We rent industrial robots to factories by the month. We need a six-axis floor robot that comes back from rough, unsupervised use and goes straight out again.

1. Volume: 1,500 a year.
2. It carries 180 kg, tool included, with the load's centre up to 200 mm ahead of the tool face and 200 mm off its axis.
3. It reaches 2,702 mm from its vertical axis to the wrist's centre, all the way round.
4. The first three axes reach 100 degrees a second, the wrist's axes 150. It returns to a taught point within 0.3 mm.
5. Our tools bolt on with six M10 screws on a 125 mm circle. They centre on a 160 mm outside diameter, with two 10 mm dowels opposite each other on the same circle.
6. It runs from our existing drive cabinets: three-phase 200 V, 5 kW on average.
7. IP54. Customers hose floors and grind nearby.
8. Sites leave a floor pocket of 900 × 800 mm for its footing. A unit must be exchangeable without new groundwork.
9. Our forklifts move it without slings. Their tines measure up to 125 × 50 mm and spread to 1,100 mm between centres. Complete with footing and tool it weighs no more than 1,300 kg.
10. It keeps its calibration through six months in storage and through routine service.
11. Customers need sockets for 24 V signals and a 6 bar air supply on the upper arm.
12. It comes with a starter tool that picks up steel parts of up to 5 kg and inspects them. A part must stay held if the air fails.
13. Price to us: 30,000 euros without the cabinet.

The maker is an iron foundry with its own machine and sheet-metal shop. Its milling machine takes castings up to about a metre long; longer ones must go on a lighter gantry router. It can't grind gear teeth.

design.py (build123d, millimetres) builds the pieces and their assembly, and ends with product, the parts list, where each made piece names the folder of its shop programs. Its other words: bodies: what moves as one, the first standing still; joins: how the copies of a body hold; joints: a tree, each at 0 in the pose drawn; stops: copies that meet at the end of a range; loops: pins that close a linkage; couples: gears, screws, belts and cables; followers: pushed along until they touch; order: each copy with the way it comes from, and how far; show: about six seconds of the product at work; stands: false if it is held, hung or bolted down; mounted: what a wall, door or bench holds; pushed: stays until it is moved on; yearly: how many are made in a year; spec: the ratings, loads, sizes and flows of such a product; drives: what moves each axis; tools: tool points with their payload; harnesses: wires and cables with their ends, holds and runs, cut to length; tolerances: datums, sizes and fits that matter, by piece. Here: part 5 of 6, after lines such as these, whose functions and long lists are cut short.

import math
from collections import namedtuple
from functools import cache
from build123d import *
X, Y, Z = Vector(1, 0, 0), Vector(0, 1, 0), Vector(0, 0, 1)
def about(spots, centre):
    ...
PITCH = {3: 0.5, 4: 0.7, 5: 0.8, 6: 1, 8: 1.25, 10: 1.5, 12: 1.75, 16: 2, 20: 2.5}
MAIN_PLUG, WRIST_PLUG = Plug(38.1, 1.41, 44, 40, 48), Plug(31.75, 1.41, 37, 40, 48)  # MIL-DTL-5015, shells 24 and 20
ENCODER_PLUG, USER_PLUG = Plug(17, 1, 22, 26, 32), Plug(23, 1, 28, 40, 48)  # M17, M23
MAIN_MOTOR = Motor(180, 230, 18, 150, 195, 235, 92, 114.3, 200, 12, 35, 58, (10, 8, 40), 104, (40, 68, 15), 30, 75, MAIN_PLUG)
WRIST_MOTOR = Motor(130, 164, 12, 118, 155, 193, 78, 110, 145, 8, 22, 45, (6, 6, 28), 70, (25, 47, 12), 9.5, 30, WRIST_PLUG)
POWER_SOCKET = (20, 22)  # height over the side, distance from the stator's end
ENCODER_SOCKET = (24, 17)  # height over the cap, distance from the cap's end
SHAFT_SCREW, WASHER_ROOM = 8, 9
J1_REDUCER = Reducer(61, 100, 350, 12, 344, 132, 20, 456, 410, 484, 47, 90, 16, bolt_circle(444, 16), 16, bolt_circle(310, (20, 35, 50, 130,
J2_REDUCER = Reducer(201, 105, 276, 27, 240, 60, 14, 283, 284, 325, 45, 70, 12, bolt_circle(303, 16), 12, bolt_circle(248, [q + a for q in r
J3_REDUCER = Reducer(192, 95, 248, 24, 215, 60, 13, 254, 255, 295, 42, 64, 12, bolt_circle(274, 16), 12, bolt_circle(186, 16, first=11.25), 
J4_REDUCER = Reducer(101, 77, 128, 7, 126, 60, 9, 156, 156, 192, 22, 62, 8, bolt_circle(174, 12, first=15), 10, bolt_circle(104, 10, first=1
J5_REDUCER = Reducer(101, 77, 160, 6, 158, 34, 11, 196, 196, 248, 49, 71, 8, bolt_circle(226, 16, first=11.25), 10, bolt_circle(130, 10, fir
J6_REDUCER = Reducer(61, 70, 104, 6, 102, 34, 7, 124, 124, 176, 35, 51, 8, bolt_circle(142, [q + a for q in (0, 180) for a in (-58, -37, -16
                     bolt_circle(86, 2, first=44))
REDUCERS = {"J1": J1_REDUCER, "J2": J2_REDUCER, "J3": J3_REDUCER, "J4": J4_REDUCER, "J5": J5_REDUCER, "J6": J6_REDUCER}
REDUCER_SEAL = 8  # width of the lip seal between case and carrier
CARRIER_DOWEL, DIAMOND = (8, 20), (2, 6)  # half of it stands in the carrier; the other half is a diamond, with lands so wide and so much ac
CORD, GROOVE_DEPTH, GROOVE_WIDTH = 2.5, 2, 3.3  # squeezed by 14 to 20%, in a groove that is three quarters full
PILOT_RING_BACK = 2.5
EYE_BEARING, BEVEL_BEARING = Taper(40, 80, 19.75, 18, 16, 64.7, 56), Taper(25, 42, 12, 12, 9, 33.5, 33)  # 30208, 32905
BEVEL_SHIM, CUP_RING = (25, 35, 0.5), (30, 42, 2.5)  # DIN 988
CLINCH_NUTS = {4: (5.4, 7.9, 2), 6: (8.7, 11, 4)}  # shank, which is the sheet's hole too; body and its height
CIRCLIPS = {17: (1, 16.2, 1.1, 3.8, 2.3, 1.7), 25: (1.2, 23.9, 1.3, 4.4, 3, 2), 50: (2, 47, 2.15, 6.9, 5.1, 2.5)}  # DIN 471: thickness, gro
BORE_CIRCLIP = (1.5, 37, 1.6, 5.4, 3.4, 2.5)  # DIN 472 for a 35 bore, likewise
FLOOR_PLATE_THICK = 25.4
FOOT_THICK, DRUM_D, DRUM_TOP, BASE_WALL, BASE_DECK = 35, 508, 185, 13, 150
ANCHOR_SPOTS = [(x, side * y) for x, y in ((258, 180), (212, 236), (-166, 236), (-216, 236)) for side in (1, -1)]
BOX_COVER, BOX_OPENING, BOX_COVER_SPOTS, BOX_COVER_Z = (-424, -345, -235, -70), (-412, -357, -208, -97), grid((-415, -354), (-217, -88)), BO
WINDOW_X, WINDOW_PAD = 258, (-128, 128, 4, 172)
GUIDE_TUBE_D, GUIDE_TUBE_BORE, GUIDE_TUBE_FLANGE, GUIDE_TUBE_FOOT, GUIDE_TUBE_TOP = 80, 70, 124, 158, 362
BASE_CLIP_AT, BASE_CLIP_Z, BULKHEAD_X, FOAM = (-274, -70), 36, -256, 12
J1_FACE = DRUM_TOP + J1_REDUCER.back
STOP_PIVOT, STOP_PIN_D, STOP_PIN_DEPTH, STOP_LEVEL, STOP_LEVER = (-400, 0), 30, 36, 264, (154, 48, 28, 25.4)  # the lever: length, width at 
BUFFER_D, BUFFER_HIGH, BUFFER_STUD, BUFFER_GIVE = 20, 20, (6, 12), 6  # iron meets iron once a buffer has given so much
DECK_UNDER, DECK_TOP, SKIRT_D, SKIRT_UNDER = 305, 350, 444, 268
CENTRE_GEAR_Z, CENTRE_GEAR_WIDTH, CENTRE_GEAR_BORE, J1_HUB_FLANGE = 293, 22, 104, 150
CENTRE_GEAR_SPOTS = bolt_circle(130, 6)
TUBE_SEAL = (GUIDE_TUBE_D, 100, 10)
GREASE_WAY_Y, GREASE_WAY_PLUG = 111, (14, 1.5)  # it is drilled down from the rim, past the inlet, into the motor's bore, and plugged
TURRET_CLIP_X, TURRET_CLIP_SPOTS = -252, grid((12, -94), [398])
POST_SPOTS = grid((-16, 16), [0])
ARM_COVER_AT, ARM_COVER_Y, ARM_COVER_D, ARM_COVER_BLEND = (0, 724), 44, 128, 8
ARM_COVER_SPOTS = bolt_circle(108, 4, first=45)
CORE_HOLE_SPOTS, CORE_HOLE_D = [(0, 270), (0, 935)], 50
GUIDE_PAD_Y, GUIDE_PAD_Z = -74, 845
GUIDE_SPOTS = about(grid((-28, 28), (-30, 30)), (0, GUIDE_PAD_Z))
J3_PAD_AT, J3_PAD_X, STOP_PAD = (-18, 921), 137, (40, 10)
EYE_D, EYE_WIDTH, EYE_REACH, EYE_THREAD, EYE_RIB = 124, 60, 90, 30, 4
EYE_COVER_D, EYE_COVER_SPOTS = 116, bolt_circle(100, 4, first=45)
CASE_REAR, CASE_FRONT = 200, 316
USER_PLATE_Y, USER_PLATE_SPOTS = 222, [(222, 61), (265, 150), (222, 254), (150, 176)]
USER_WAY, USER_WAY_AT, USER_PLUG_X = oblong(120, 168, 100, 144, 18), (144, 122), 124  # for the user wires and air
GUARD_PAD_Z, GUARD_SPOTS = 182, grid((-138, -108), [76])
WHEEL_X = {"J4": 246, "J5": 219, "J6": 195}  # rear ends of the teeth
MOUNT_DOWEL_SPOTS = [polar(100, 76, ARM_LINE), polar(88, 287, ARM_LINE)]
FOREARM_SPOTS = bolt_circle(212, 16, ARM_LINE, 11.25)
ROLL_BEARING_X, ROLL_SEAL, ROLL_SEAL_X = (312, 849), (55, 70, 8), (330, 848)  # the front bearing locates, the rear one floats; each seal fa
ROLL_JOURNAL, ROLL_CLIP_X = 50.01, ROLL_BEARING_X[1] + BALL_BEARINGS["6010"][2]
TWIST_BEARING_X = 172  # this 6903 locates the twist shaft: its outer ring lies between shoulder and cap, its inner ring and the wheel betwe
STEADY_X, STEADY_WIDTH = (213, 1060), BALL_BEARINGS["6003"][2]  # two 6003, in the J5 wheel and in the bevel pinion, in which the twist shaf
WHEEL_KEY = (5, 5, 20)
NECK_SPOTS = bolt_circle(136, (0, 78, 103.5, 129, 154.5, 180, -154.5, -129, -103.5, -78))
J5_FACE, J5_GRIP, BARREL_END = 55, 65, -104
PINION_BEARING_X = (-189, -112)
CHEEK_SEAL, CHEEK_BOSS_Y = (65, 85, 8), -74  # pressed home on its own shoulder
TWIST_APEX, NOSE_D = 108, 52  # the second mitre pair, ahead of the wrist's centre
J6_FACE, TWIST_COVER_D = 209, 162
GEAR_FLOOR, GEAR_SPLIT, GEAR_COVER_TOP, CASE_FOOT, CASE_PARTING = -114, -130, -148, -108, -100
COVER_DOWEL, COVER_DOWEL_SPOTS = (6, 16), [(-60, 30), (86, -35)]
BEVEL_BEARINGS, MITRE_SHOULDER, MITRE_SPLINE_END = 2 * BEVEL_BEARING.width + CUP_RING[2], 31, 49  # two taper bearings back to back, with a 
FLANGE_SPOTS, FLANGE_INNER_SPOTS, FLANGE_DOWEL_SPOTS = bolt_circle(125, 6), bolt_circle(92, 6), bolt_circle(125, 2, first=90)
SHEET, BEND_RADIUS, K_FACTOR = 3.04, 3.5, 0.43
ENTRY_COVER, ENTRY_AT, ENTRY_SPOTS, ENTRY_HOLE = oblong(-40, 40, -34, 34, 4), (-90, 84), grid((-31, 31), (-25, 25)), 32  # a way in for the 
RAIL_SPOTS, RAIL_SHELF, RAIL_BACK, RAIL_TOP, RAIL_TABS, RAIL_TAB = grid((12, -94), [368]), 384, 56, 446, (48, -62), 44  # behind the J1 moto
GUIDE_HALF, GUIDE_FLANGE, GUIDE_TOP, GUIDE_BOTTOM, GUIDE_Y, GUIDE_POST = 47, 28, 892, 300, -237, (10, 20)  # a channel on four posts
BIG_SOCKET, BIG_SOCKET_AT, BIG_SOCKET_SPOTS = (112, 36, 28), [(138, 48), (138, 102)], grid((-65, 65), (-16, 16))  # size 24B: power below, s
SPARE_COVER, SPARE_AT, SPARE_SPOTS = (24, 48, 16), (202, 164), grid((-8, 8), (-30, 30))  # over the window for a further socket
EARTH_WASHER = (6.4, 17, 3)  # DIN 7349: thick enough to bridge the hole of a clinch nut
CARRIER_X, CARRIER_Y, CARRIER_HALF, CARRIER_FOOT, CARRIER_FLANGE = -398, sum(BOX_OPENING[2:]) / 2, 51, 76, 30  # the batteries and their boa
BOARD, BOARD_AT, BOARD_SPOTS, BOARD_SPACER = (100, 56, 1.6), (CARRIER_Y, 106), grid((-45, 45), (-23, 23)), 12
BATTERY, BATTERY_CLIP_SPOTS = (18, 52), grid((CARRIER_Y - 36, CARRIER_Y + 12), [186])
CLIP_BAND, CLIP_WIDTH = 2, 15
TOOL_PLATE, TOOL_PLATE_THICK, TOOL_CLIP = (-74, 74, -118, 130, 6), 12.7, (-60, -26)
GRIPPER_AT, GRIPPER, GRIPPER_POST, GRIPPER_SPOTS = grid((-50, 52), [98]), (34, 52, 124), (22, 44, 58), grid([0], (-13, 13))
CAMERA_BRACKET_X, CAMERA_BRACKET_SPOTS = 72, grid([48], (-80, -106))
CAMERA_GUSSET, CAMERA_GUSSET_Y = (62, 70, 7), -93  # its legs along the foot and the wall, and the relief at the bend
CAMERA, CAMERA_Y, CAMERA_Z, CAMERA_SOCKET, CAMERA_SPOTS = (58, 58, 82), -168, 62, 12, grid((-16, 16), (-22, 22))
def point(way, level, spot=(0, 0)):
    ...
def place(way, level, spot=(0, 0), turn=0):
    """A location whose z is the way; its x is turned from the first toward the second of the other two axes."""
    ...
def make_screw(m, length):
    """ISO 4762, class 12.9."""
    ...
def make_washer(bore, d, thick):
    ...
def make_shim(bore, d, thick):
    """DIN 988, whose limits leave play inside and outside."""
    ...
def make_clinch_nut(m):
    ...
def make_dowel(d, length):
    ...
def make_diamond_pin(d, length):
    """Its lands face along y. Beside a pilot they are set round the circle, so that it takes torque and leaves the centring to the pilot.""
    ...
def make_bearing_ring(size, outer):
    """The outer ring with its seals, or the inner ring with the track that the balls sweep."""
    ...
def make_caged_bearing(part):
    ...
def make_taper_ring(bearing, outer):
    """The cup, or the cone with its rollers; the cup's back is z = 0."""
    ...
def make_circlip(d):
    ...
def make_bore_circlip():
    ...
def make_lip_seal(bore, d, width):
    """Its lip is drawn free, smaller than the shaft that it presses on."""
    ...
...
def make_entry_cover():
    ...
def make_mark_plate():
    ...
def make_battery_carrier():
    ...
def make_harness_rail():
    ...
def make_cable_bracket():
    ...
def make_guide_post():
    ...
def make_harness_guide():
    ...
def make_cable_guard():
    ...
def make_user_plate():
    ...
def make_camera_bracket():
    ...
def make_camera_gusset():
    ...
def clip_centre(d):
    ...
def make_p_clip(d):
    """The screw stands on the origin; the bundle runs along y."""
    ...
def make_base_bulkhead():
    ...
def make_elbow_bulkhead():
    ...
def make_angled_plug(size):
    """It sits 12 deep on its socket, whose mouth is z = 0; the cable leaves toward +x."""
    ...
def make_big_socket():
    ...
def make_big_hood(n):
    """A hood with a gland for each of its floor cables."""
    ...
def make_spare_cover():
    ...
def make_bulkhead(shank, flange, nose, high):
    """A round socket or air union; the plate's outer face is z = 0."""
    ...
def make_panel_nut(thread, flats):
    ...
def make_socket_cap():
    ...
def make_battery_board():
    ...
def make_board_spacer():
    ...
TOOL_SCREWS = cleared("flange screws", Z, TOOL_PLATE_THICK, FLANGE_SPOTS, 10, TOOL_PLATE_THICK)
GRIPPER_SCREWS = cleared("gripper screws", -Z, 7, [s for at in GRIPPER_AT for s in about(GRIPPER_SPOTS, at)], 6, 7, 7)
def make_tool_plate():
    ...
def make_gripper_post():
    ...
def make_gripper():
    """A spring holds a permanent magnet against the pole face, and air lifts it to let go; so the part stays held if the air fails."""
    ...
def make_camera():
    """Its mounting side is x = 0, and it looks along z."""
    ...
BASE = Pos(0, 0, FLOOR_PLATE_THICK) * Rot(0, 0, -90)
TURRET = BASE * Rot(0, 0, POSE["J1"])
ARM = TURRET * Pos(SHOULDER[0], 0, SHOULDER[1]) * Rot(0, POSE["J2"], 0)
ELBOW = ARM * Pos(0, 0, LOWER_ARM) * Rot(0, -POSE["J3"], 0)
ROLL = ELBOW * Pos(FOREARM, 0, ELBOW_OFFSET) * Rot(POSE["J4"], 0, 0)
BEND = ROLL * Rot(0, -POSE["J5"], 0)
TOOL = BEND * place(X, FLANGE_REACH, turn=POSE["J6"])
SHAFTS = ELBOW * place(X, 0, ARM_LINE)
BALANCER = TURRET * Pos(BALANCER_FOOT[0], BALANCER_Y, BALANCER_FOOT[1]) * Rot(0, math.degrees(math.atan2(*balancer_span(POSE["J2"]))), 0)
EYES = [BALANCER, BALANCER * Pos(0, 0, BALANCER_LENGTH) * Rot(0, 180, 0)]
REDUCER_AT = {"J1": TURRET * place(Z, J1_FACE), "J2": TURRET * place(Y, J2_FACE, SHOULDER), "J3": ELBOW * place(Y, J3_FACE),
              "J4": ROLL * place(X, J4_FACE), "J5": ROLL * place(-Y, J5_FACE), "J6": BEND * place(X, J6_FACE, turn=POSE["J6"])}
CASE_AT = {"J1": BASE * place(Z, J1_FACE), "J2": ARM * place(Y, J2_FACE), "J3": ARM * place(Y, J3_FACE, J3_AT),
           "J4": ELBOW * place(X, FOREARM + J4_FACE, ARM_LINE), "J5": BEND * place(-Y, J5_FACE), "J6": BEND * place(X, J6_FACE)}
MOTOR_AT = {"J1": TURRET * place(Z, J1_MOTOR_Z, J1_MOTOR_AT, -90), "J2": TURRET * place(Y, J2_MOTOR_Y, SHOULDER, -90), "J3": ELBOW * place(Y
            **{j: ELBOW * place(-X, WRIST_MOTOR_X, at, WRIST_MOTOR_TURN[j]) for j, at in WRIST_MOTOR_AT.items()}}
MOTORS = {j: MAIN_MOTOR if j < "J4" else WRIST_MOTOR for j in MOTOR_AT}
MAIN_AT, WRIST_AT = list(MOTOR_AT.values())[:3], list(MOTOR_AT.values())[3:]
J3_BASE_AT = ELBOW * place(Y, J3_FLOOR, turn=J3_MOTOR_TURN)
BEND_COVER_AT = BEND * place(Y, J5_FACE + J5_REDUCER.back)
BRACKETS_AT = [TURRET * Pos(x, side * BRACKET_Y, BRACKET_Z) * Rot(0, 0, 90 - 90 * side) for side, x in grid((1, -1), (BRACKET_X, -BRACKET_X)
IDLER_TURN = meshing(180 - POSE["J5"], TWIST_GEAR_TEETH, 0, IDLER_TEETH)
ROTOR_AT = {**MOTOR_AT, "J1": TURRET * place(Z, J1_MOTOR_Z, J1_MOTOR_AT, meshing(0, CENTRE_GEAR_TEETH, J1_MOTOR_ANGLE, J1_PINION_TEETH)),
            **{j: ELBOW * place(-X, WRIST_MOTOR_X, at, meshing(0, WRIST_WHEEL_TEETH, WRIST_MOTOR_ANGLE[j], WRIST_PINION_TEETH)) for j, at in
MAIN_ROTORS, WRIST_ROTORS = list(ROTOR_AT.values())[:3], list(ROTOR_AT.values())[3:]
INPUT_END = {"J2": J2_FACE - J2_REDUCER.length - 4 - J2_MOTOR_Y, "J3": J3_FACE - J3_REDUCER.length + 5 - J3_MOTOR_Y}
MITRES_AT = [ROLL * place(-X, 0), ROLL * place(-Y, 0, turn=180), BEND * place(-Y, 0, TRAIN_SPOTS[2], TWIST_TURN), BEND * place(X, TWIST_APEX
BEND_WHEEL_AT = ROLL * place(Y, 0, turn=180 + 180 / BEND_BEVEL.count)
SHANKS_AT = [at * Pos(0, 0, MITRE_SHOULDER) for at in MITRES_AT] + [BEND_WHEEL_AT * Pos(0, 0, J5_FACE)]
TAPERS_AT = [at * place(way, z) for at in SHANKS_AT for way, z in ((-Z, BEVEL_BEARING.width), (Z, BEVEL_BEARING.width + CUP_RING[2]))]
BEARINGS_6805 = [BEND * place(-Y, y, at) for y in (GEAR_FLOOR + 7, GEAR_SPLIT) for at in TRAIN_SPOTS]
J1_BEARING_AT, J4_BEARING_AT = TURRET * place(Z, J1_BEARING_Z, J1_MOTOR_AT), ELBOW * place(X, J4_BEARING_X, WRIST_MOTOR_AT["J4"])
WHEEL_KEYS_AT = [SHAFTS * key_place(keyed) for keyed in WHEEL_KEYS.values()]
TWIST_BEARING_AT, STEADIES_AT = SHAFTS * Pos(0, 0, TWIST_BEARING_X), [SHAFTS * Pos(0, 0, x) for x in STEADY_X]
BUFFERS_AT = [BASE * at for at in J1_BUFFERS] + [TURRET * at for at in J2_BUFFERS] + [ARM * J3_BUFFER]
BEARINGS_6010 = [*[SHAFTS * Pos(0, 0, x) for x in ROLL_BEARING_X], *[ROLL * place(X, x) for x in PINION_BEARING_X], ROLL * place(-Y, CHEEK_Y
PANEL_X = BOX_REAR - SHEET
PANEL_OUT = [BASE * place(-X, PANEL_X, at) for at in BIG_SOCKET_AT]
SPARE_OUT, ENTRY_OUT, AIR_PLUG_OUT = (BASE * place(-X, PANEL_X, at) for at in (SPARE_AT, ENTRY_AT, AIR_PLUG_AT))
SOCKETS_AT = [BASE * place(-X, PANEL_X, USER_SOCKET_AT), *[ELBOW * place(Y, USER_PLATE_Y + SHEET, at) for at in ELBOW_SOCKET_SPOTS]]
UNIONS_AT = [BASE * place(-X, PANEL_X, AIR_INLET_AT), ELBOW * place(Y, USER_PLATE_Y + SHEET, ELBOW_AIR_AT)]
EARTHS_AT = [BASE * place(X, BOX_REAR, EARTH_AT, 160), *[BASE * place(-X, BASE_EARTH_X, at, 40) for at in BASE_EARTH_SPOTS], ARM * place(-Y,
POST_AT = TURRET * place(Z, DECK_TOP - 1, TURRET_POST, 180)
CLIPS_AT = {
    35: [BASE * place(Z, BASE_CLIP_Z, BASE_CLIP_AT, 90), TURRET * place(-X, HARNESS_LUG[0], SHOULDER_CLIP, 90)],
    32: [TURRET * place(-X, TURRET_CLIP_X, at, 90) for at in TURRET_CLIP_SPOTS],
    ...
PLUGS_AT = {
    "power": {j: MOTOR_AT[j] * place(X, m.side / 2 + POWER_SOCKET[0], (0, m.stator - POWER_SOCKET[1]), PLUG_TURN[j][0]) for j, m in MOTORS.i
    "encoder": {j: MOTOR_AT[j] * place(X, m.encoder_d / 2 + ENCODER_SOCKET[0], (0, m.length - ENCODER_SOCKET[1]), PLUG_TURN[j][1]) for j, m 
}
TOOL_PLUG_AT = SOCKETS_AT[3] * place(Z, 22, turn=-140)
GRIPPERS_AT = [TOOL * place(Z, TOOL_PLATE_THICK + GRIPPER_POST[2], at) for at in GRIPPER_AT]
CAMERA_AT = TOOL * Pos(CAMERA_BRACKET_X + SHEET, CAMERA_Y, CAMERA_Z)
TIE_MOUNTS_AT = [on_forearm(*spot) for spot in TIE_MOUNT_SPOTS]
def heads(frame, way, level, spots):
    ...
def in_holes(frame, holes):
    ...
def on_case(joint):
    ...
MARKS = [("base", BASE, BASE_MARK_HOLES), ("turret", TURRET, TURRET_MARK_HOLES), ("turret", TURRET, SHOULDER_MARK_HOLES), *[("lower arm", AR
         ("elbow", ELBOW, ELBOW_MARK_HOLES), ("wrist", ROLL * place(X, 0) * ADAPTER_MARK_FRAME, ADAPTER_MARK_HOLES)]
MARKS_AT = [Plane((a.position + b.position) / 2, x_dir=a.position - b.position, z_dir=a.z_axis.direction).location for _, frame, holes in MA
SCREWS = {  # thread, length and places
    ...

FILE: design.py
    "Bracket screw": (16, 60, [at for bracket in BRACKETS_AT for at in in_holes(bracket, BRACKET_SCREWS)]),
    "Main motor screw": (12, 35, [at for motor in MAIN_AT for at in heads(motor, Z, MAIN_MOTOR.flange, motor_spots(MAIN_MOTOR))]),
    "Pinion screw": (SHAFT_SCREW, 25, [ROTOR_AT[j] * place(-Z, -MOTORS[j].shaft_length - 6) for j in ("J1", "J4", "J5", "J6")]),
    "J2 gear screw": (SHAFT_SCREW, 100, [ROTOR_AT["J2"] * place(-Z, INPUT_END["J2"])]),
    "J3 gear screw": (SHAFT_SCREW, 120, [ROTOR_AT["J3"] * place(-Z, INPUT_END["J3"])]),
    "J2 carrier screw": (12, 40, in_holes(TURRET, SHOULDER_SCREWS)),
    "J2 case screw": (12, 45, on_case("J2")),
    "J3 case screw": (12, 40, on_case("J3")),
    "J3 carrier screw": (12, 45, in_holes(ELBOW, ELBOW_SCREWS)),
    "Motor base screw": (8, 35, in_holes(J3_BASE_AT, J3_BASE_SCREWS)),
    "Arm cover screw": (6, 12, heads(ARM, Y, ARM_COVER_Y + SHEET, about(ARM_COVER_SPOTS, ARM_COVER_AT))),
    "Balancer pin screw": (16, 130, [eye * place(-Y, -PIN_SCREW_LEVEL) for eye in EYES]),
    "Eye cover screw": (6, 12, [at for eye in EYES for at in heads(eye, -Y, -EYE_WIDTH / 2 - SHEET, EYE_COVER_SPOTS)]),
    "Guide screw": (8, 180, heads(ARM, -Y, GUIDE_Y - SHEET, GUIDE_SPOTS)),
    "Guard screw": (8, 16, heads(ELBOW, Z, GUARD_PAD_Z + SHEET, GUARD_SPOTS)),
    "Cable bracket screw": (6, 12, heads(POST_AT, Z, SHEET, POST_SPOTS)),
    "Clip screw": (6, 10, [at * Pos(0, 0, CLIP_BAND) for places in CLIPS_AT.values() for at in places]),
    "User plate screw": (6, 12, heads(ELBOW, Y, USER_PLATE_Y + SHEET, USER_PLATE_SPOTS)),
    "Mount screw": (8, 40, in_holes(ELBOW, MOUNT_SCREWS)),
    "Bearing cap screw": (4, 16, in_holes(SHAFTS, CAP_SCREWS)),
    "Wrist motor screw": (8, 30, [at for motor in WRIST_AT for at in heads(motor, Z, WRIST_MOTOR.flange, motor_spots(WRIST_MOTOR))]),
    "Forearm screw": (10, 35, heads(ELBOW, X, ROOT_SCREW_FACE.level, FOREARM_SPOTS)),
    "J4 case screw": (8, 110, on_case("J4")),
    "J4 carrier screw": (10, 40, in_holes(ROLL * place(X, 0), ADAPTER_SCREWS)),
    "Neck screw": (10, 30, heads(ROLL, X, NECK_SCREW_FACE.level, NECK_SPOTS)),
    "J5 carrier screw": (10, 80, heads(REDUCER_AT["J5"], -Z, -J5_GRIP, J5_REDUCER.spots)),
    "J5 case screw": (8, 45, in_holes(BEND_COVER_AT, BEND_COVER_SCREWS)),
    "Gear case screw": (10, 35, in_holes(BEND, GEAR_CASE_SCREWS)),
    "Gear cover screw": (6, 20, in_holes(BEND, GEAR_COVER_SCREWS)),
    "J6 case screw": (8, 50, in_holes(CASE_AT["J6"], TWIST_COVER_SCREWS)),
    "J6 carrier screw": (10, 20, in_holes(TOOL, FLANGE_SCREWS)),
    "Tool screw": (10, 25, in_holes(TOOL, TOOL_SCREWS)),
    "Gripper screw": (6, 75, in_holes(TOOL, GRIPPER_SCREWS)),
    "Camera bracket screw": (6, 12, heads(TOOL, Z, TOOL_PLATE_THICK + SHEET, CAMERA_BRACKET_SPOTS)),
    "Camera screw": (6, 12, heads(CAMERA_AT, -X, -SHEET, CAMERA_SPOTS)),
}
GREASE_PLUGS = {
    "base": in_holes(BASE, BASE_PORT),
    "turret": in_holes(TURRET, TURRET_PORTS) + in_holes(TURRET, SHOULDER_PORT),
    "lower arm": [at for ports in ARM_PORTS for at in in_holes(ARM, ports)] + in_holes(ARM * HEAD_PORT_FRAME, HEAD_PORT),
    "balancer rod": in_holes(EYES[0] * EYE_PORT_FRAME, EYE_PORT),
    "balancer cylinder": in_holes(EYES[1] * EYE_PORT_FRAME, EYE_PORT),
    "elbow": [at for ports in ELBOW_PORTS for at in in_holes(ELBOW, ports)] + [at for ports in COLLAR_PORTS for at in in_holes(SHAFTS, ports)] + in_holes(ELBOW * DISC_PORT_FRAME, DISC_PORT),
    "wrist": [at for ports in WRIST_PORTS for at in in_holes(ROLL, ports)],
    "bend housing": in_holes(BEND, MITRE_PORT) + in_holes(BEND, GEAR_COVER_PORTS) + in_holes(BEND_COVER_AT, BEND_COVER_PORTS),
    "flange": in_holes(TOOL, FLANGE_PORT),
}
O_RINGS = {  # bore and place
    **{(j, "case"): (pilot_ring(unit), CASE_AT[j] * Pos(0, 0, -unit.back - PILOT_RING_BACK)) for j, unit in REDUCERS.items()},
    **{(j, "carrier"): (unit.ring, REDUCER_AT[j] * Pos(0, 0, -GROOVE_DEPTH / 2)) for j, unit in REDUCERS.items()},
    **{(j, "motor"): (pilot_ring(MOTORS[j]), at * Pos(0, 0, -PILOT_RING_BACK)) for j, at in MOTOR_AT.items()},
}
CLINCHED = {  # where an M6 screw enters a sheet that has a clinch nut behind it
    "Connector plate-1": EARTHS_AT[:1], "Battery carrier-1": CLIPS_AT[18], "Cable bracket-1": CLIPS_AT[42][:1], "Harness guide-1": CLIPS_AT[42][1:] + EARTHS_AT[3:], "Cable guard-1": CLIPS_AT[28] + CLIPS_AT[22],
}
SMALL_CLINCHED = {  # likewise, an M4 screw
    "Connector plate-1": [at for socket in PANEL_OUT for at in heads(socket, Z, 0, BIG_SOCKET_SPOTS)] + heads(SPARE_OUT, Z, 0, SPARE_SPOTS), "Rear plate-1": heads(ENTRY_OUT, Z, 0, ENTRY_SPOTS),
}


def each(places, piece):
    return [at * piece for at in places]


def screws(name):
    m, length, places = SCREWS[name]
    return each(places, make_screw(m, length))


def o_rings(bore):
    return each([at for size, at in O_RINGS.values() if size == bore], make_o_ring(bore))


def main_bearings(joint):
    return each([CASE_AT[joint] * Pos(0, 0, z) for z in main_bearing_levels(REDUCERS[joint])], make_main_bearing(REDUCERS[joint]))


def main_seal(joint):
    return CASE_AT[joint] * Pos(0, 0, -REDUCERS[joint].face_thick - 1.5 - REDUCER_SEAL) * make_reducer_seal(REDUCERS[joint])


if __name__ == "__main__":
    assembly = Compound(children=[
        BASE * Pos(0, 0, -FLOOR_PLATE_THICK) * make_floor_plate(),  # Floor plate-1
        BASE * make_base(),  # Base-1
        BASE * place(X, WINDOW_X) * make_base_cover(),  # Base cover-1
        BASE * place(Z, BOX_COVER_Z) * make_box_cover(),  # Box cover-1
        BASE * place(X, BULKHEAD_X) * make_base_bulkhead(),  # Base bulkhead-1
        BASE * Pos(0, 0, GUIDE_TUBE_FOOT) * make_guide_tube(),  # Guide tube-1
        *each([BASE * place(-Z, GUIDE_TUBE_FOOT), BASE * place(Z, GUIDE_TUBE_TOP)], make_guide_bush()),  # Guide bush
        BASE * place(Z, STOP_LEVEL + 0.2, STOP_PIVOT) * make_stop_lever(),  # Stop lever-1
        BASE * place(Z, STOP_LEVEL, STOP_PIVOT) * make_stop_pin(),  # Stop pin-1
        *each(BUFFERS_AT, make_stop_buffer()),  # Stop buffer
        *each(heads(BASE, Z, FOOT_THICK, ANCHOR_SPOTS), make_washer(21, 37, 3)),  # Anchor washer
        TURRET * make_turret(),  # Turret-1
        TURRET * Pos(0, 0, DECK_TOP + 2 - TUBE_SEAL[2]) * make_lip_seal(*TUBE_SEAL),  # Guide tube seal-1
        TURRET * Pos(0, 0, CENTRE_GEAR_Z) * make_centre_gear(),  # Centre gear-1
        ROTOR_AT["J1"] * make_j1_pinion(),  # J1 pinion-1
        ROTOR_AT["J1"] * Pos(0, 0, -MAIN_MOTOR.shaft_length - 6) * make_large_clamp_washer(),  # Large clamp washer-1
        *each(BRACKETS_AT, make_forklift_bracket()),  # Forklift bracket
        ARM * make_lower_arm(),  # Lower arm-1
        ARM * place(Y, ARM_COVER_Y, ARM_COVER_AT) * make_arm_cover(),  # Arm cover-1
        *each([ARM * place(-Y, y, at) for y, at in zip(CORE_PLUG_Y, CORE_HOLE_SPOTS)], make_core_plug()),  # Core plug
        ARM * place(X, J3_PAD_X, J3_PAD_AT) * make_stop_pad(),  # Stop pad-1
        *each(EYES, make_balancer_eye()),  # Balancer eye
        *each([eye * place(-Y, 0) for eye in EYES], make_balancer_pin()),  # Balancer pin
        *each([eye * place(-Y, 0) for eye in EYES], make_pin_spacer()),  # Pin spacer
        *each([eye * place(-Y, 0) for eye in EYES], make_cone_spacer()),  # Cone spacer
        *each([eye * place(-Y, -EYE_WIDTH / 2) for eye in EYES], make_eye_cover()),  # Eye cover
        *each([eye * place(Y * side, side * EYE_RIB / 2) for eye in EYES for side in (1, -1)], make_taper_ring(EYE_BEARING, True)),  # Eye bearing cup
        *each([eye * place(Y * side, side * EYE_RIB / 2) for eye in EYES for side in (1, -1)], make_taper_ring(EYE_BEARING, False)),  # Eye bearing cone
        *each([eye * place(Y, EYE_WIDTH / 2 - 8) for eye in EYES], make_lip_seal(55, 80, 8)),  # Eye seal
        BALANCER * make_gas_spring_rod(),  # Gas spring rod-1
        BALANCER * make_gas_spring_cylinder(),  # Gas spring cylinder-1
        ELBOW * make_elbow_housing(),  # Elbow housing-1
        ELBOW * place(X, USER_PLUG_X) * make_elbow_bulkhead(),  # Elbow bulkhead-1
        J3_BASE_AT * make_elbow_motor_base(),  # Elbow motor base-1
        ELBOW * make_wrist_motor_mount(),  # Wrist motor mount-1
        *each(heads(ELBOW, X, CASE_REAR - 9, MOUNT_DOWEL_SPOTS), make_dowel(8, 20)),  # Mount dowel
        ELBOW * make_forearm(),  # Forearm-1
        SHAFTS * make_roll_collar(),  # Roll collar-1
        ROTOR_AT["J4"] * make_j4_pinion(),  # J4 pinion-1

        ROTOR_AT["J5"] * make_j5_pinion(),  # J5 pinion-1
        ROTOR_AT["J6"] * make_j6_pinion(),  # J6 pinion-1
        *each([at * Pos(0, 0, -WRIST_MOTOR.shaft_length - 6) for at in WRIST_ROTORS], make_small_clamp_washer()),  # Small clamp washer
        SHAFTS * make_j4_wheel(),  # J4 wheel-1
        SHAFTS * make_j5_wheel(),  # J5 wheel-1
        SHAFTS * make_j6_wheel(),  # J6 wheel-1
        SHAFTS * make_roll_shaft(),  # Roll shaft-1
        *each([SHAFTS * place(Z, ROLL_SEAL_X[0]), SHAFTS * place(-Z, ROLL_SEAL_X[1])], make_lip_seal(*ROLL_SEAL)),  # Roll seal
        SHAFTS * make_bend_shaft(),  # Bend shaft-1
        *each(STEADIES_AT, make_bearing_ring("6003", True)),  # Bearing 6003 outer
        *each(STEADIES_AT, make_bearing_ring("6003", False)),  # Bearing 6003 inner
        STEADIES_AT[1] * Pos(0, 0, STEADY_WIDTH) * make_bore_circlip(),  # Circlip 35-1
        SHAFTS * make_twist_shaft(),  # Twist shaft-1
        *each([SHAFTS * place(-Z, TWIST_BEARING_X), SHAFTS * place(Z, WHEEL_HUBS["J6"][1])], make_circlip(17)),  # Circlip 17
        SHAFTS * make_bearing_cap(),  # Bearing cap-1
        *each(WHEEL_KEYS_AT, make_key(*WHEEL_KEY)),  # Wheel key
        *each([REDUCER_AT[j] * place(Z, -CARRIER_DOWEL[1] / 2, (x, y), math.degrees(math.atan2(y, x))) for j in ("J4", "J6") for x, y in REDUCERS[j].dowels], make_diamond_pin(*CARRIER_DOWEL)),  # Carrier dowel
        ROLL * place(X, 0) * make_wrist_adapter(),  # Wrist adapter-1
        ROLL * make_wrist_base(),  # Wrist base-1
        ROLL * place(-X, 0) * make_bend_bevel_pinion(),  # Bend bevel pinion-1
        ROLL * place(X, 0) * make_pinion_spacer(),  # Pinion spacer-1
        *each([ROLL * place(-X, PINION_BEARING_X[0]), SHAFTS * Pos(0, 0, ROLL_CLIP_X)], make_circlip(50)),  # Circlip 50
        BEND_WHEEL_AT * make_bend_bevel_wheel(),  # Bend bevel wheel-1
        *each(MITRES_AT, make_mitre_gear()),  # Mitre gear
        *each(TAPERS_AT, make_taper_ring(BEVEL_BEARING, True)),  # Bearing 32905 outer
        *each(TAPERS_AT, make_taper_ring(BEVEL_BEARING, False)),  # Bearing 32905 inner
        *each([at * Pos(0, 0, BEVEL_BEARING.width) for at in SHANKS_AT], make_shim(*CUP_RING)),  # Cup ring
        *each([at * Pos(0, 0, z) for at in SHANKS_AT for z in (-BEVEL_SHIM[2], BEVEL_BEARINGS)], make_shim(*BEVEL_SHIM)),  # Bevel shim
        *each([at * Pos(0, 0, SHANK_CLIP) for at in SHANKS_AT], make_circlip(25)),  # Circlip 25
        *each(MITRES_AT[1:3], make_twist_gear()),  # Twist gear
        BEND * place(-Y, 0, TRAIN_SPOTS[1], IDLER_TURN) * make_idler_gear(),  # Idler gear-1
        BEND * make_bend_housing(),  # Bend housing-1
        BEND * make_gear_case(),  # Gear case-1
        BEND * place(Y, CHEEK_BOSS_Y - CHEEK_SEAL[2]) * make_lip_seal(*CHEEK_SEAL),  # Cheek seal-1
        ROLL * place(Y, 0) * make_seal_sleeve(),  # Seal sleeve-1
        BEND * make_gear_cover(),  # Gear cover-1
        *each(heads(BEND, -Y, GEAR_SPLIT + COVER_DOWEL[1] / 2, COVER_DOWEL_SPOTS), make_dowel(*COVER_DOWEL)),  # Cover dowel
        BEND_COVER_AT * make_bend_cover(),  # Bend cover-1
        CASE_AT["J6"] * make_twist_cover(),  # Twist cover-1
        TOOL * make_tool_flange(),  # Tool flange-1
        *each(BEARINGS_6805, make_bearing_ring("6805", True)),  # Bearing 6805 outer
        *each(BEARINGS_6805, make_bearing_ring("6805", False)),  # Bearing 6805 inner
        *each(BEARINGS_6010, make_bearing_ring("6010", True)),  # Bearing 6010 outer
        *each(BEARINGS_6010, make_bearing_ring("6010", False)),  # Bearing 6010 inner
        SHAFTS * Pos(0, 0, WHEEL_X["J4"]) * make_bearing_ring("6906", True),  # Bearing 6906 outer-1
        SHAFTS * Pos(0, 0, WHEEL_X["J4"]) * make_bearing_ring("6906", False),  # Bearing 6906 inner-1
        J1_BEARING_AT * make_bearing_ring("6013", True),  # Bearing 6013 outer-1
        J1_BEARING_AT * make_bearing_ring("6013", False),  # Bearing 6013 inner-1
        J4_BEARING_AT * make_bearing_ring("6908", True),  # Bearing 6908 outer-1
        J4_BEARING_AT * make_bearing_ring("6908", False),  # Bearing 6908 inner-1
        TWIST_BEARING_AT * make_caged_bearing("outer"),  # Bearing 6903 outer-1
        TWIST_BEARING_AT * make_caged_bearing("cage"),  # Bearing 6903 cage-1
        TWIST_BEARING_AT * make_caged_bearing("inner"),  # Bearing 6903 inner-1
        *each(MAIN_AT, make_motor_stator(MAIN_MOTOR)),  # Main motor stator
        *each(MAIN_ROTORS, make_motor_rotor(MAIN_MOTOR)),  # Main motor rotor
        *each(MAIN_AT, make_motor_brake(MAIN_MOTOR)),  # Main motor brake
        *each(MAIN_AT, make_motor_encoder(MAIN_MOTOR)),  # Main motor encoder
        *each([at * Pos(0, 0, z) for at in MAIN_AT for z in motor_bearing_levels(MAIN_MOTOR)], make_motor_bearing(MAIN_MOTOR)),  # Main motor bearing
        *each([at * key_place(MAIN_MOTOR) for at in MAIN_ROTORS], make_key(*MAIN_MOTOR.key)),  # Main motor key
        *each(WRIST_AT, make_motor_stator(WRIST_MOTOR)),  # Wrist motor stator
        *each(WRIST_ROTORS, make_motor_rotor(WRIST_MOTOR)),  # Wrist motor rotor
        *each(WRIST_AT, make_motor_brake(WRIST_MOTOR)),  # Wrist motor brake
        *each(WRIST_AT, make_motor_encoder(WRIST_MOTOR)),  # Wrist motor encoder
        *each([at * Pos(0, 0, z) for at in WRIST_AT for z in motor_bearing_levels(WRIST_MOTOR)], make_motor_bearing(WRIST_MOTOR)),  # Wrist motor bearing
        *each([at * key_place(WRIST_MOTOR) for at in WRIST_ROTORS], make_key(*WRIST_MOTOR.key)),  # Wrist motor key
        CASE_AT["J1"] * make_reducer_case(J1_REDUCER),  # J1 reducer case-1
        REDUCER_AT["J1"] * make_reducer_carrier(J1_REDUCER),  # J1 reducer carrier-1
        *main_bearings("J1"),  # J1 main bearing
        main_seal("J1"),  # J1 main seal-1
        CASE_AT["J2"] * make_reducer_case(J2_REDUCER),  # J2 reducer case-1
        REDUCER_AT["J2"] * make_reducer_carrier(J2_REDUCER),  # J2 reducer carrier-1
        *main_bearings("J2"),  # J2 main bearing
        main_seal("J2"),  # J2 main seal-1
        CASE_AT["J3"] * make_reducer_case(J3_REDUCER),  # J3 reducer case-1
        REDUCER_AT["J3"] * make_reducer_carrier(J3_REDUCER),  # J3 reducer carrier-1
        *main_bearings("J3"),  # J3 main bearing
        main_seal("J3"),  # J3 main seal-1
        CASE_AT["J4"] * make_reducer_case(J4_REDUCER),  # J4 reducer case-1
        REDUCER_AT["J4"] * make_reducer_carrier(J4_REDUCER),  # J4 reducer carrier-1
        *main_bearings("J4"),  # J4 main bearing
        main_seal("J4"),  # J4 main seal-1
        CASE_AT["J5"] * make_reducer_case(J5_REDUCER),  # J5 reducer case-1
        REDUCER_AT["J5"] * make_reducer_carrier(J5_REDUCER),  # J5 reducer carrier-1
        *main_bearings("J5"),  # J5 main bearing
        main_seal("J5"),  # J5 main seal-1
        CASE_AT["J6"] * make_reducer_case(J6_REDUCER),  # J6 reducer case-1
        REDUCER_AT["J6"] * make_reducer_carrier(J6_REDUCER),  # J6 reducer carrier-1
        *main_bearings("J6"),  # J6 main bearing
        main_seal("J6"),  # J6 main seal-1
        REDUCER_AT["J1"] * make_j1_input_gear(),  # J1 input gear-1
        ROTOR_AT["J2"] * make_input_gear(INPUT_END["J2"]),  # J2 input gear-1
        ROTOR_AT["J3"] * make_input_gear(INPUT_END["J3"]),  # J3 input gear-1
        REDUCER_AT["J4"] * make_j4_input_gear(),  # J4 input gear-1
        BEND_WHEEL_AT * make_wrist_input_gear(BEND_WHEEL_END - 24, BEND_WHEEL_END + 0.3, J5_FACE + J5_REDUCER.length + 4, J5_FACE + J5_REDUCER.collar),  # J5 input gear-1
        MITRES_AT[3] * make_wrist_input_gear(MITRE_SPLINE_END - 24, MITRE_END + 0.3, J6_FACE - TWIST_APEX - 6, J6_FACE - TWIST_APEX - J6_REDUCER.collar),  # J6 input gear-1
        *o_rings(60),  # O-ring 60
        *o_rings(76),  # O-ring 76
        *o_rings(100),  # O-ring 100
        *o_rings(106),  # O-ring 106
        *o_rings(110),  # O-ring 110
        *o_rings(120),  # O-ring 120
        *o_rings(152),  # O-ring 152
        *o_rings(192),  # O-ring 192
        *o_rings(251),  # O-ring 251
        *o_rings(280),  # O-ring 280
        *o_rings(406),  # O-ring 406
        *each([at for places in GREASE_PLUGS.values() for at in places], make_grease_plug()),  # Grease plug
        *each(in_holes(TURRET, GREASE_WAY), make_grease_plug(GREASE_WAY_PLUG[0], 10)),  # Grease way plug
        BASE * place(X, PANEL_X) * make_connector_plate(),  # Connector plate-1
        BASE * place(X, PANEL_X) * make_rear_plate(),  # Rear plate-1
        ENTRY_OUT * make_entry_cover(),  # Entry cover-1
        SPARE_OUT * make_spare_cover(),  # Spare cover-1
        BASE * place(X, CARRIER_X - SHEET) * make_battery_carrier(),  # Battery carrier-1
        TURRET * place(Z, RAIL_SHELF, (TURRET_CLIP_X, 0), 90) * make_harness_rail(),  # Harness rail-1
        *each(MARKS_AT, make_mark_plate()),  # Mark plate
        *each([at * place(-Z, -SHEET) for places in CLINCHED.values() for at in places], make_clinch_nut(6)),  # Clinch nut M6
        *each([at * place(-Z, -SHEET) for places in SMALL_CLINCHED.values() for at in places], make_clinch_nut(4)),  # Clinch nut M4
        *each(PANEL_OUT, make_big_socket()),  # Cabinet socket
        PANEL_OUT[0] * make_big_hood(1),  # Power cable hood-1
        PANEL_OUT[1] * make_big_hood(2),  # Cabinet cable hood-1
        *each(EARTHS_AT, make_washer(*EARTH_WASHER)),  # Earth washer
        BASE * place(X, CARRIER_X + BOARD_SPACER, BOARD_AT) * make_battery_board(),  # Battery board-1
        *each(heads(BASE, X, CARRIER_X, about(BOARD_SPOTS, BOARD_AT)), make_board_spacer()),  # Board spacer
        *each([at * Pos(clip_centre(BATTERY[0])) * place(Y, -BATTERY[1] / 2) for at in CLIPS_AT[18]], make_dowel(*BATTERY)),  # Battery pack
        POST_AT * make_cable_bracket(),  # Cable bracket-1
        *each(heads(ARM, -Y, GUIDE_PAD_Y, GUIDE_SPOTS), make_guide_post()),  # Guide post
        ARM * place(-Y, GUIDE_Y) * make_harness_guide(),  # Harness guide-1
        ELBOW * place(Z, GUARD_PAD_Z) * make_cable_guard(),  # Cable guard-1
        ELBOW * place(-Y, USER_PLATE_Y + SHEET) * make_user_plate(),  # User plate-1
        *each(SOCKETS_AT, make_bulkhead(25, 36, USER_PLUG.thread, 22)),  # User socket
        *each([at * place(-Z, -SHEET) for at in SOCKETS_AT], make_panel_nut(25, 30)),  # Socket nut
        SOCKETS_AT[1] * make_socket_cap(),  # Red cap-1
        *each([SOCKETS_AT[0], SOCKETS_AT[2]], make_socket_cap()),  # Black cap
        *each(UNIONS_AT, make_bulkhead(12, 19, 14, 20)),  # Air union
        AIR_PLUG_OUT * make_bulkhead(12, 19, 17, 14),  # Air plug-1
        *each([at * place(-Z, -SHEET) for at in (*UNIONS_AT, AIR_PLUG_OUT)], make_panel_nut(12, 17)),  # Union nut
        *each(list(PLUGS_AT["power"].values())[:3], make_angled_plug(MAIN_PLUG)),  # Main motor plug
        *each(list(PLUGS_AT["power"].values())[3:], make_angled_plug(WRIST_PLUG)),  # Wrist motor plug
        *each(PLUGS_AT["encoder"].values(), make_angled_plug(ENCODER_PLUG)),  # Encoder plug
        *each(CLIPS_AT[35], make_p_clip(35)),  # Clip 35
        *each(CLIPS_AT[32], make_p_clip(32)),  # Clip 32
        *each(CLIPS_AT[42], make_p_clip(42)),  # Clip 42
        *each(CLIPS_AT[28], make_p_clip(28)),  # Clip 28
        *each(CLIPS_AT[22], make_p_clip(22)),  # Clip 22
        *each(CLIPS_AT[18], make_p_clip(18)),  # Clip 18
        *each(CLIPS_AT[12], make_p_clip(12)),  # Clip 12
        *each(TIE_MOUNTS_AT, make_tie_mount()),  # Tie mount
        TOOL_PLUG_AT * make_angled_plug(USER_PLUG),  # Tool plug-1
        TOOL * make_tool_plate(),  # Tool plate-1
        *each(heads(TOOL, Z, -9, FLANGE_DOWEL_SPOTS), make_dowel(10, 20)),  # Tool dowel
        *each(heads(TOOL, Z, TOOL_PLATE_THICK, GRIPPER_AT), make_gripper_post()),  # Gripper post
        *each(GRIPPERS_AT, make_gripper()),  # Gripper
        TOOL * Pos(0, 0, TOOL_PLATE_THICK) * make_camera_bracket(),  # Camera bracket-1
        TOOL * place(-Y, CAMERA_GUSSET_Y + SHEET / 2, (CAMERA_BRACKET_X, TOOL_PLATE_THICK + SHEET)) * make_camera_gusset(),  # Camera gusset-1
        CAMERA_AT * make_camera(),  # Camera-1
        *screws("Anchor screw"),  # Anchor screw
        *screws("Base cover screw"),  # Base cover screw
        *screws("Box screw"),  # Box screw
        *screws("Panel screw"),  # Panel screw
        *screws("Rear plate screw"),  # Rear plate screw
        *screws("Entry screw"),  # Entry screw
        *screws("Mark screw"),  # Mark screw
        *screws("Rail screw"),  # Rail screw
        *screws("Socket screw"),  # Socket screw
        *screws("Spacer screw"),  # Spacer screw
        *screws("Board screw"),  # Board screw
        *screws("Earth screw"),  # Earth screw
        *screws("Guide tube screw"),  # Guide tube screw
        *screws("Stop screw"),  # Stop screw
        *screws("J1 case screw"),  # J1 case screw
        *screws("Centre gear screw"),  # Centre gear screw
        *screws("J1 carrier screw"),  # J1 carrier screw
        *screws("Bracket screw"),  # Bracket screw
        *screws("Main motor screw"),  # Main motor screw
        *screws("Pinion screw"),  # Pinion screw
        *screws("J2 gear screw"),  # J2 gear screw
        *screws("J3 gear screw"),  # J3 gear screw
        *screws("J2 carrier screw"),  # J2 carrier screw
        *screws("J2 case screw"),  # J2 case screw
        *screws("J3 case screw"),  # J3 case screw
        *screws("J3 carrier screw"),  # J3 carrier screw
        *screws("Motor base screw"),  # Motor base screw
        *screws("Arm cover screw"),  # Arm cover screw
        *screws("Balancer pin screw"),  # Balancer pin screw
        *screws("Eye cover screw"),  # Eye cover screw
        *screws("Guide screw"),  # Guide screw
        *screws("Guard screw"),  # Guard screw
        *screws("Cable bracket screw"),  # Cable bracket screw
        *screws("Clip screw"),  # Clip screw
        *screws("User plate screw"),  # User plate screw
        *screws("Mount screw"),  # Mount screw
        *screws("Bearing cap screw"),  # Bearing cap screw
        *screws("Wrist motor screw"),  # Wrist motor screw
        *screws("Forearm screw"),  # Forearm screw
        *screws("J4 case screw"),  # J4 case screw
        *screws("J4 carrier screw"),  # J4 carrier screw
        *screws("Neck screw"),  # Neck screw
        *screws("J5 carrier screw"),  # J5 carrier screw
        *screws("J5 case screw"),  # J5 case screw
        *screws("Gear case screw"),  # Gear case screw
        *screws("Gear cover screw"),  # Gear cover screw
        *screws("J6 case screw"),  # J6 case screw
        *screws("J6 carrier screw"),  # J6 carrier screw
        *screws("Tool screw"),  # Tool screw
        *screws("Gripper screw"),  # Gripper screw
        *screws("Camera bracket screw"),  # Camera bracket screw
        *screws("Camera screw"),  # Camera screw
    ])


# ---- Pieces
BLUE, OCHRE, BLACK = "#1252b0 paint", "#8f7018 paint", "#1d1d1f paint"
IRON, LIGHT_ALLOY, MILD_STEEL, GEAR_STEEL, SHAFT_STEEL = "ductile iron", "aluminium A356", "mild steel S235", "case-hardening steel 16MnCr5", "alloy steel 42CrMo4"


def made(material, finish, *names):
    return {name: {"folder": name.lower().replace(" ", "_"), "material": material, "finish": finish} for name in names}


def bought(name, grams, finish="steel", *threads, **more):
    return {"bought": name, "grams": grams, "finish": finish, **({"threads": list(threads)} if threads else {}), **more}


def thread(d, start, end, spot=(0, 0), way=Z, pitch=None, male=False):
    return {"male": male, "d": d, "pitch": pitch or PITCH[d], "from": list(point(way, start, spot)), "to": list(point(way, end, spot))}


def bought_plug(name, size):
    return bought(name, round(size.d ** 2 / 10), BLACK, thread(size.thread, -12, 0, pitch=size.pitch))


def motor_pieces(prefix, motor, name, grams, plug_name):
    stator, rotor, brake, encoder, bearing, key = grams
    return {f"{prefix} stator": bought(name, stator, BLACK, thread(motor.plug.thread, motor.side / 2 + POWER_SOCKET[0], motor.side / 2 + 6, (0, motor.stator - POWER_SOCKET[1]), X, motor.plug.pitch, True)),
            f"{prefix} rotor": bought(name, rotor, "steel", thread(SHAFT_SCREW, -motor.shaft_length, 22 - motor.shaft_length)),
            f"{prefix} brake": bought(name, brake, BLACK),
            f"{prefix} encoder": bought(name, encoder, BLACK, thread(ENCODER_PLUG.thread, motor.encoder_d / 2 + ENCODER_SOCKET[0], motor.encoder_d / 2 + 12, (0, motor.length - ENCODER_SOCKET[1]), X, 1, True)),
            f"{prefix} bearing": bought(name, bearing), f"{prefix} key": bought(name, key),
            f"{prefix} plug": bought_plug(plug_name, motor.plug)}


def reducer_pieces(joint, unit):
    name = f"cycloidal reducer {unit.flange}, {unit.ratio} to 1"
    holes = [] if unit is J5_REDUCER else [thread(unit.screw, 0, -2 * unit.screw, spot) for spot in unit.spots]
    hub_holes = [thread(8, CENTRE_GEAR_Z - J1_FACE, CENTRE_GEAR_Z - J1_FACE - 16, spot) for spot in CENTRE_GEAR_SPOTS if unit is J1_REDUCER]
    case, carrier, bearing, seal, gear = unit.grams
    return {f"{joint} reducer case": bought(name, case, BLUE), f"{joint} reducer carrier": bought(name, carrier, BLUE if unit is J6_REDUCER else "steel", *holes),
            f"{joint} main bearing": bought(name, bearing), f"{joint} main seal": bought(name, seal, "black rubber", material="rubber NBR"), f"{joint} input gear": bought(name, gear, "steel", *hub_holes)}


GAS_SPRING = f"nitrogen gas spring 23 kN extended, 36 kN compressed, {BALANCER_STROKE[1] - BALANCER_STROKE[0]} stroke, with guard tube and filling valve"
CONNECTOR = "modular heavy-duty connector size 24B, housing and latched hood, 500 V"
PAINTED_SCREWS = [f"{name} screw" for name in ("Base cover", "Box", "J1 case", "Arm cover", "Eye cover", "User plate", "Forearm", "J4 case", "Neck", "J5 case", "J6 case", "Gear case", "Gear cover")]
BRIGHT_SCREWS = [f"{name} screw" for name in ("Panel", "Rear plate", "Entry", "Socket", "Mark", "Stop")]
PIECES = {
    **made(IRON, BLUE, "Base", "Turret", "Lower arm", "Balancer eye", "Elbow housing", "Wrist base", "Bend housing", "Gear case"),
    **made(IRON, OCHRE, "Forklift bracket"),
    **made(LIGHT_ALLOY, BLUE, "Wrist motor mount", "Forearm", "Gear cover", "Bend cover"),
    **made("aluminium 6061-T6", BLUE, "Elbow motor base", "Roll collar", "Bearing cap"),
    **made("aluminium 6061-T6", "anodised aluminium", "Tool plate", "Gripper post"),
    **made("aluminium 5052-H32", "anodised aluminium", "Camera bracket", "Camera gusset"),
    **made(MILD_STEEL, BLUE, "Floor plate", "Base cover", "Arm cover", "Eye cover", "Box cover", "Battery carrier", "User plate"),
    **made(MILD_STEEL, "zinc steel", "Connector plate", "Rear plate", "Entry cover", "Mark plate"),
    **made(MILD_STEEL, BLACK, "Cable bracket", "Harness rail", "Guide post", "Harness guide", "Cable guard"),
    **made("wear steel 450 HB", "zinc steel", "Stop lever"),
    **made("foam", "black rubber", "Base bulkhead", "Elbow bulkhead"),
    **made("steel C45", "steel", "Guide tube", "Large clamp washer", "Small clamp washer", "Pin spacer", "Cone spacer", "Pinion spacer"),
    **made("steel C45", BLUE, "Wrist adapter", "Twist cover"),
    **made("steel C45", "yellow zinc steel", "Tool flange"),
    **made(SHAFT_STEEL, "steel", "Stop pin", "Balancer pin", "Roll shaft", "Bend shaft", "Twist shaft"),
    # After hardening, a gear maker grinds the spur teeth to ISO 1328 grade 6 and laps the bevels in pairs. This shop has no machine for it, so it is no step here
    **made(GEAR_STEEL, "steel", "Centre gear", "J1 pinion", "J4 pinion", "J5 pinion", "J6 pinion", "J4 wheel", "J5 wheel", "J6 wheel", "Bend bevel pinion", "Bend bevel wheel", "Mitre gear", "Twist gear", "Idler gear", "Seal sleeve"),
    **made("FR4", "green plastic", "Battery board"),
    **motor_pieces("Main motor", MAIN_MOTOR, "AC servomotor 200 V 5.5 kW, 30 N m, top speed 4000 rpm, with 24 V brake and absolute encoder", (14000, 6000, 3000, 600, 190, 25), "angled round plug 24-10, 7 poles 46 A, keyed"),
    **motor_pieces("Wrist motor", WRIST_MOTOR, "AC servomotor 200 V 2 kW, 9.5 N m, top speed 5000 rpm, with 24 V brake and absolute encoder", (5800, 2400, 1300, 350, 80, 8), "angled round plug 20-15, 7 poles 23 A, keyed"),
    **{name: piece for joint, unit in REDUCERS.items() for name, piece in reducer_pieces(joint, unit).items()},
    "Gas spring rod": bought(GAS_SPRING, 6800, BLUE, thread(EYE_THREAD, EYE_REACH, EYE_REACH - 26, pitch=2, male=True)),
    "Gas spring cylinder": bought(GAS_SPRING, 13000, BLUE, thread(EYE_THREAD, BALANCER_LENGTH - EYE_REACH, BALANCER_LENGTH - EYE_REACH + 26, pitch=2, male=True)),
    "Eye bearing cup": bought("taper roller bearing 30208", 150), "Eye bearing cone": bought("taper roller bearing 30208", 270),
    "Bearing 6805 outer": bought("sealed ball bearing 6805-2RS", 14), "Bearing 6805 inner": bought("sealed ball bearing 6805-2RS", 8),
    "Bearing 6010 outer": bought("sealed ball bearing 6010-2RS", 170), "Bearing 6010 inner": bought("sealed ball bearing 6010-2RS", 90),
    "Bearing 6906 outer": bought("sealed ball bearing 6906-2RS", 33), "Bearing 6906 inner": bought("sealed ball bearing 6906-2RS", 17),
    "Bearing 6003 outer": bought("sealed ball bearing 6003-2RZ", 26), "Bearing 6003 inner": bought("sealed ball bearing 6003-2RZ", 13),
    "Bearing 6908 outer": bought("sealed ball bearing 6908-2RS", 72), "Bearing 6908 inner": bought("sealed ball bearing 6908-2RS", 40),
    "Bearing 6013 outer": bought("shielded ball bearing 6013-2Z", 280), "Bearing 6013 inner": bought("shielded ball bearing 6013-2Z", 160),
    "Bearing 32905 outer": bought("taper roller bearing 32905", 24), "Bearing 32905 inner": bought("taper roller bearing 32905", 40),
    "Cup ring": bought("support ring DIN 988 30 x 42 x 2.5", 13), "Bevel shim": bought("shim ring DIN 988 25 x 35 x 0.5", 2),
    "Wheel key": bought("parallel key DIN 6885 A 5 x 5 x 20", 4),
    **{f"Bearing 6903 {part}": bought("open ball bearing 6903", grams) for part, grams in (("outer", 9), ("cage", 3), ("inner", 6))},
    "Guide tube seal": bought("shaft seal DIN 3760 80 x 100 x 10", 45, "black rubber", material="rubber NBR"),
    "Eye seal": bought("shaft seal DIN 3760 55 x 80 x 8", 32, "black rubber", material="rubber NBR"),
    "Roll seal": bought("shaft seal DIN 3760 55 x 70 x 8", 22, "black rubber", material="rubber FKM"),
    "Cheek seal": bought("shaft seal DIN 3760 65 x 85 x 8", 34, "black rubber", material="rubber NBR"),
    "Guide bush": bought("press-in end bush for a cable conduit of 70 bore", 14, "black plastic", material="nylon PA66"),
    "Stop buffer": bought("urethane buffer 20 x 20, 90 Shore A, on a steel disc with M6 stud", 14, "black rubber", thread(BUFFER_STUD[0], 0, -BUFFER_STUD[1], male=True), material="TPU"),
    **{f"Circlip {d}": bought("shaft circlip DIN 471 {} x {}, groove {} x {}".format(d, *CIRCLIPS[d]), grams, "blackened spring steel", material="spring steel", flexible=True) for d, grams in ((17, 1), (25, 2), (50, 10))},
    "Circlip 35": bought("bore circlip DIN 472 35 x {}, groove {} x {}".format(*BORE_CIRCLIP), 4, "blackened spring steel", material="spring steel", flexible=True),
    "Carrier dowel": bought("hardened diamond dowel pin 8 x 20, steel, shank m6, head f7", 6), "Cover dowel": {"bought": "ISO2338 6x16"}, "Mount dowel": {"bought": "ISO2338 8x20"}, "Tool dowel": {"bought": "ISO2338 10x20"},
    **{f"O-ring {bore}": {"bought": f"ORING {bore}x{CORD}", "material": "rubber NBR"} for bore, _ in O_RINGS.values()},

    **{f"Clinch nut M{m}": {"bought": f"CLINCH M{m}"} for m in CLINCH_NUTS},
    "Anchor washer": {"bought": "ISO7089 M20"}, "Earth washer": bought("heavy washer DIN 7349 M6", 5, "zinc steel"),
    "Grease plug": bought("screw plug DIN 906 M10x1", 4, "zinc steel", thread(10, 0, -8, pitch=1, male=True)),
    "Grease way plug": bought("screw plug DIN 906 M14x1.5", 9, BLUE, thread(GREASE_WAY_PLUG[0], 0, -10, pitch=GREASE_WAY_PLUG[1], male=True)),
    "Core plug": bought("barbed rubber plug for a 50 hole", 13, "#1252b0 plastic", material="rubber EPDM"),
    "Stop pad": bought("urethane buffer 40 x 10 on a steel disc with M8 stud", 35, BLUE, thread(8, 0, -16, male=True)),
    "Cabinet socket": bought(CONNECTOR, 330, "grey paint"), "Cabinet cable hood": bought(CONNECTOR, 480, "grey paint"), "Power cable hood": bought(CONNECTOR, 640, "grey paint"),
    "Spare cover": bought("blanking cover for a rectangular connector's window", 18, "black plastic", material="nylon PA66"),
    "User socket": bought("M23 bulkhead socket, 12 poles", 60, "zinc steel", thread(25, 0, -14, pitch=1.5, male=True), thread(USER_PLUG.thread, 22, 4, pitch=1, male=True)),
    "Socket nut": bought("lock nut M25x1.5", 9, "zinc steel", thread(25, 0, 4, pitch=1.5)),
    "Red cap": bought("screw cap for a round socket, red", 12, "#d42a22 plastic", thread(USER_PLUG.thread, 10, 22, pitch=1)),
    "Black cap": bought("screw cap for a round socket, black", 12, "black plastic", thread(USER_PLUG.thread, 10, 22, pitch=1)),
    "Air union": bought("push-in bulkhead union for 6 mm hose", 28, "nickel", thread(12, 0, -14, pitch=1, male=True)),
    "Air plug": bought("bulkhead blanking plug M12x1", 24, "nickel", thread(12, 0, -14, pitch=1, male=True)),
    "Union nut": bought("lock nut M12x1", 4, "nickel", thread(12, 0, 4, pitch=1)),
    "Tool plug": bought_plug("angled M23 signal plug, 12 poles, keyed", USER_PLUG), "Encoder plug": bought_plug("angled M17 signal plug, 6 poles, keyed", ENCODER_PLUG),
    **{f"Clip {d}": bought(f"rubber-lined P-clip DIN 3016 {d}", d, "black rubber") for d in CLIPS_AT},
    "Tie mount": bought("self-adhesive cable tie mount 20 x 20", 1, "black plastic", material="nylon PA66"),
    "Board spacer": bought("hexagon standoff M3 x 12", 2, "brass", thread(3, 0, BOARD_SPACER)),
    "Battery pack": bought("primary lithium battery ER17505 3.6 V with lead and protection", 26, "black plastic"),
    "Gripper": bought("permanent magnet gripper, on by spring and off by air, 6 bar, 200 N", 620, "#9a9080 paint", *[thread(6, 0, 14, spot) for spot in GRIPPER_SPOTS]),
    "Camera": bought("inspection camera 24 V 6 W with M12 socket", 380, BLACK, *[thread(6, 0, 12, spot, X) for spot in CAMERA_SPOTS]),
    **{name: {"bought": f"ISO4762 M{m}x{length}", "finish": "#0d3780 paint" if name in PAINTED_SCREWS else "zinc steel" if name in BRIGHT_SCREWS else "blackened steel"} for name, (m, length, _) in SCREWS.items()},
}


# ---- Bodies
def copies(name, *numbers):
    """Copies of a piece by their numbers; of a screw, all if none is given."""
    return [f"{name}-{n}" for n in numbers or range(1, len(SCREWS[name][2]) + 1)]


def span(name, first, last):
    return copies(name, *range(first, last + 1))


def named(*names, n=1):
    """Copy n of each piece, and all copies of each screw."""
    return [copy for name in names for copy in (copies(name) if name in SCREWS else copies(name, n))]


def motor_part(joint, *parts):
    n = int(joint[1])
    prefix, n = ("Main motor", n) if n < 4 else ("Wrist motor", n - 3)
    return [copy for part in parts for count in [{"bearing": 2, "screw": 4}.get(part, 1)] for copy in span(f"{prefix} {part}", count * (n - 1) + 1, count * n)]


def o_ring(joint, where):
    bore = O_RINGS[joint, where][0]
    return copies(f"O-ring {bore}", [key for key, (size, _) in O_RINGS.items() if size == bore].index((joint, where)) + 1)


def plug(joint, kind):
    return motor_part(joint, "plug")[0] if kind == "power" else f"Encoder plug-{joint[1]}"


def motor_frame(joint):
    return motor_part(joint, "stator", "brake", "encoder", "screw") + o_ring(joint, "motor") + [plug(joint, kind) for kind in PLUGS_AT]


def case_side(joint):
    return named(f"{joint} reducer case", f"{joint} main seal", f"{joint} case screw") + copies(f"{joint} main bearing", 1, 2) + o_ring(joint, "case")


def carrier_side(joint):
    return named(f"{joint} reducer carrier", f"{joint} carrier screw") + o_ring(joint, "carrier")


def pinion_set(joint):
    n = ("J1", "J4", "J5", "J6").index(joint)
    return [f"{joint} pinion-1", f"Small clamp washer-{n}" if n else "Large clamp washer-1", f"Pinion screw-{n + 1}"]


def pin_set(n):
    return named("Balancer pin", "Pin spacer", "Cone spacer", n=n) + copies("Balancer pin screw", n) + span("Eye bearing cone", 2 * n - 1, 2 * n)


def eye_set(n):
    return named("Balancer eye", "Eye cover", "Eye seal", n=n) + span("Eye bearing cup", 2 * n - 1, 2 * n) + span("Eye cover screw", 4 * n - 3, 4 * n)


CLIPS = {f"Clip {d}-{n}": at for d, places in CLIPS_AT.items() for n, at in enumerate(places, 1)}


def clip_set(d, *numbers):
    return [copy for clip in copies(f"Clip {d}", *numbers) for copy in (clip, f"Clip screw-{list(CLIPS).index(clip) + 1}")]


def share(name, table, key):
    """The copies that stand under one key of a table of places."""
    return [f"{name}-{n}" for n, on in enumerate((on for on, places in table.items() for _ in places), 1) if on == key]


def grease_plugs(body):
    return share("Grease plug", GREASE_PLUGS, body)


def clinch_nuts(*sheets):
    return [nut for sheet in sheets for nut in share("Clinch nut M6", CLINCHED, sheet)]


def marks(body):
    return [n for n, (on, _, _) in enumerate(MARKS, 1) if on == body]


def mark_set(body):
    return [copy for n in marks(body) for copy in (f"Mark plate-{n}", *span("Mark screw", 2 * n - 1, 2 * n))]


def shank_set(n):
    return span("Bearing 32905 inner", 2 * n - 1, 2 * n) + span("Bevel shim", 2 * n - 1, 2 * n) + copies("Circlip 25", n)


def cup_set(n):
    return span("Bearing 32905 outer", 2 * n - 1, 2 * n) + copies("Cup ring", n)


BODIES = {
    "base": ["Base-1"],
    "stop lever": ["Stop lever-1"],
    "turret": [*named("Turret", "Grease way plug", "Guide tube seal", "Bearing 6013 outer", "Bracket screw"), *span("Forklift bracket", 1, 4), *carrier_side("J1"), *carrier_side("J2"), *motor_frame("J1"), *motor_frame("J2"),
               *motor_part("J1", "bearing"), *motor_part("J2", "bearing"), *pin_set(1), *named("Cable bracket", "Cable bracket screw", "Harness rail", "Rail screw"), *copies("Stop buffer", 3, 4),
               *clip_set(35, 2), *clip_set(32, 1, 2), *clip_set(42, 1), *clinch_nuts("Cable bracket-1"), *grease_plugs("turret"), *mark_set("turret")],
    "J1 input": named("J1 input gear", "Centre gear", "Centre gear screw"),
    "J1 rotor": motor_part("J1", "rotor", "key") + pinion_set("J1") + ["Bearing 6013 inner-1"],
    "J2 rotor": motor_part("J2", "rotor", "key") + named("J2 input gear", "J2 gear screw"),
    "lower arm": [*named("Lower arm", "Arm cover", "Arm cover screw", "Stop pad", "Harness guide", "Guide screw"), "Stop buffer-5", *copies("Core plug", 1, 2), *case_side("J2"), *case_side("J3"), *pin_set(2),
                  *span("Guide post", 1, 4), "Earth washer-4", "Earth screw-4", *clip_set(42, 2, 3, 4), *clinch_nuts("Harness guide-1"), *grease_plugs("lower arm"), *mark_set("lower arm")],
    "balancer rod": ["Gas spring rod-1", *eye_set(1), *grease_plugs("balancer rod")],
    "balancer cylinder": ["Gas spring cylinder-1", *eye_set(2), *grease_plugs("balancer cylinder")],
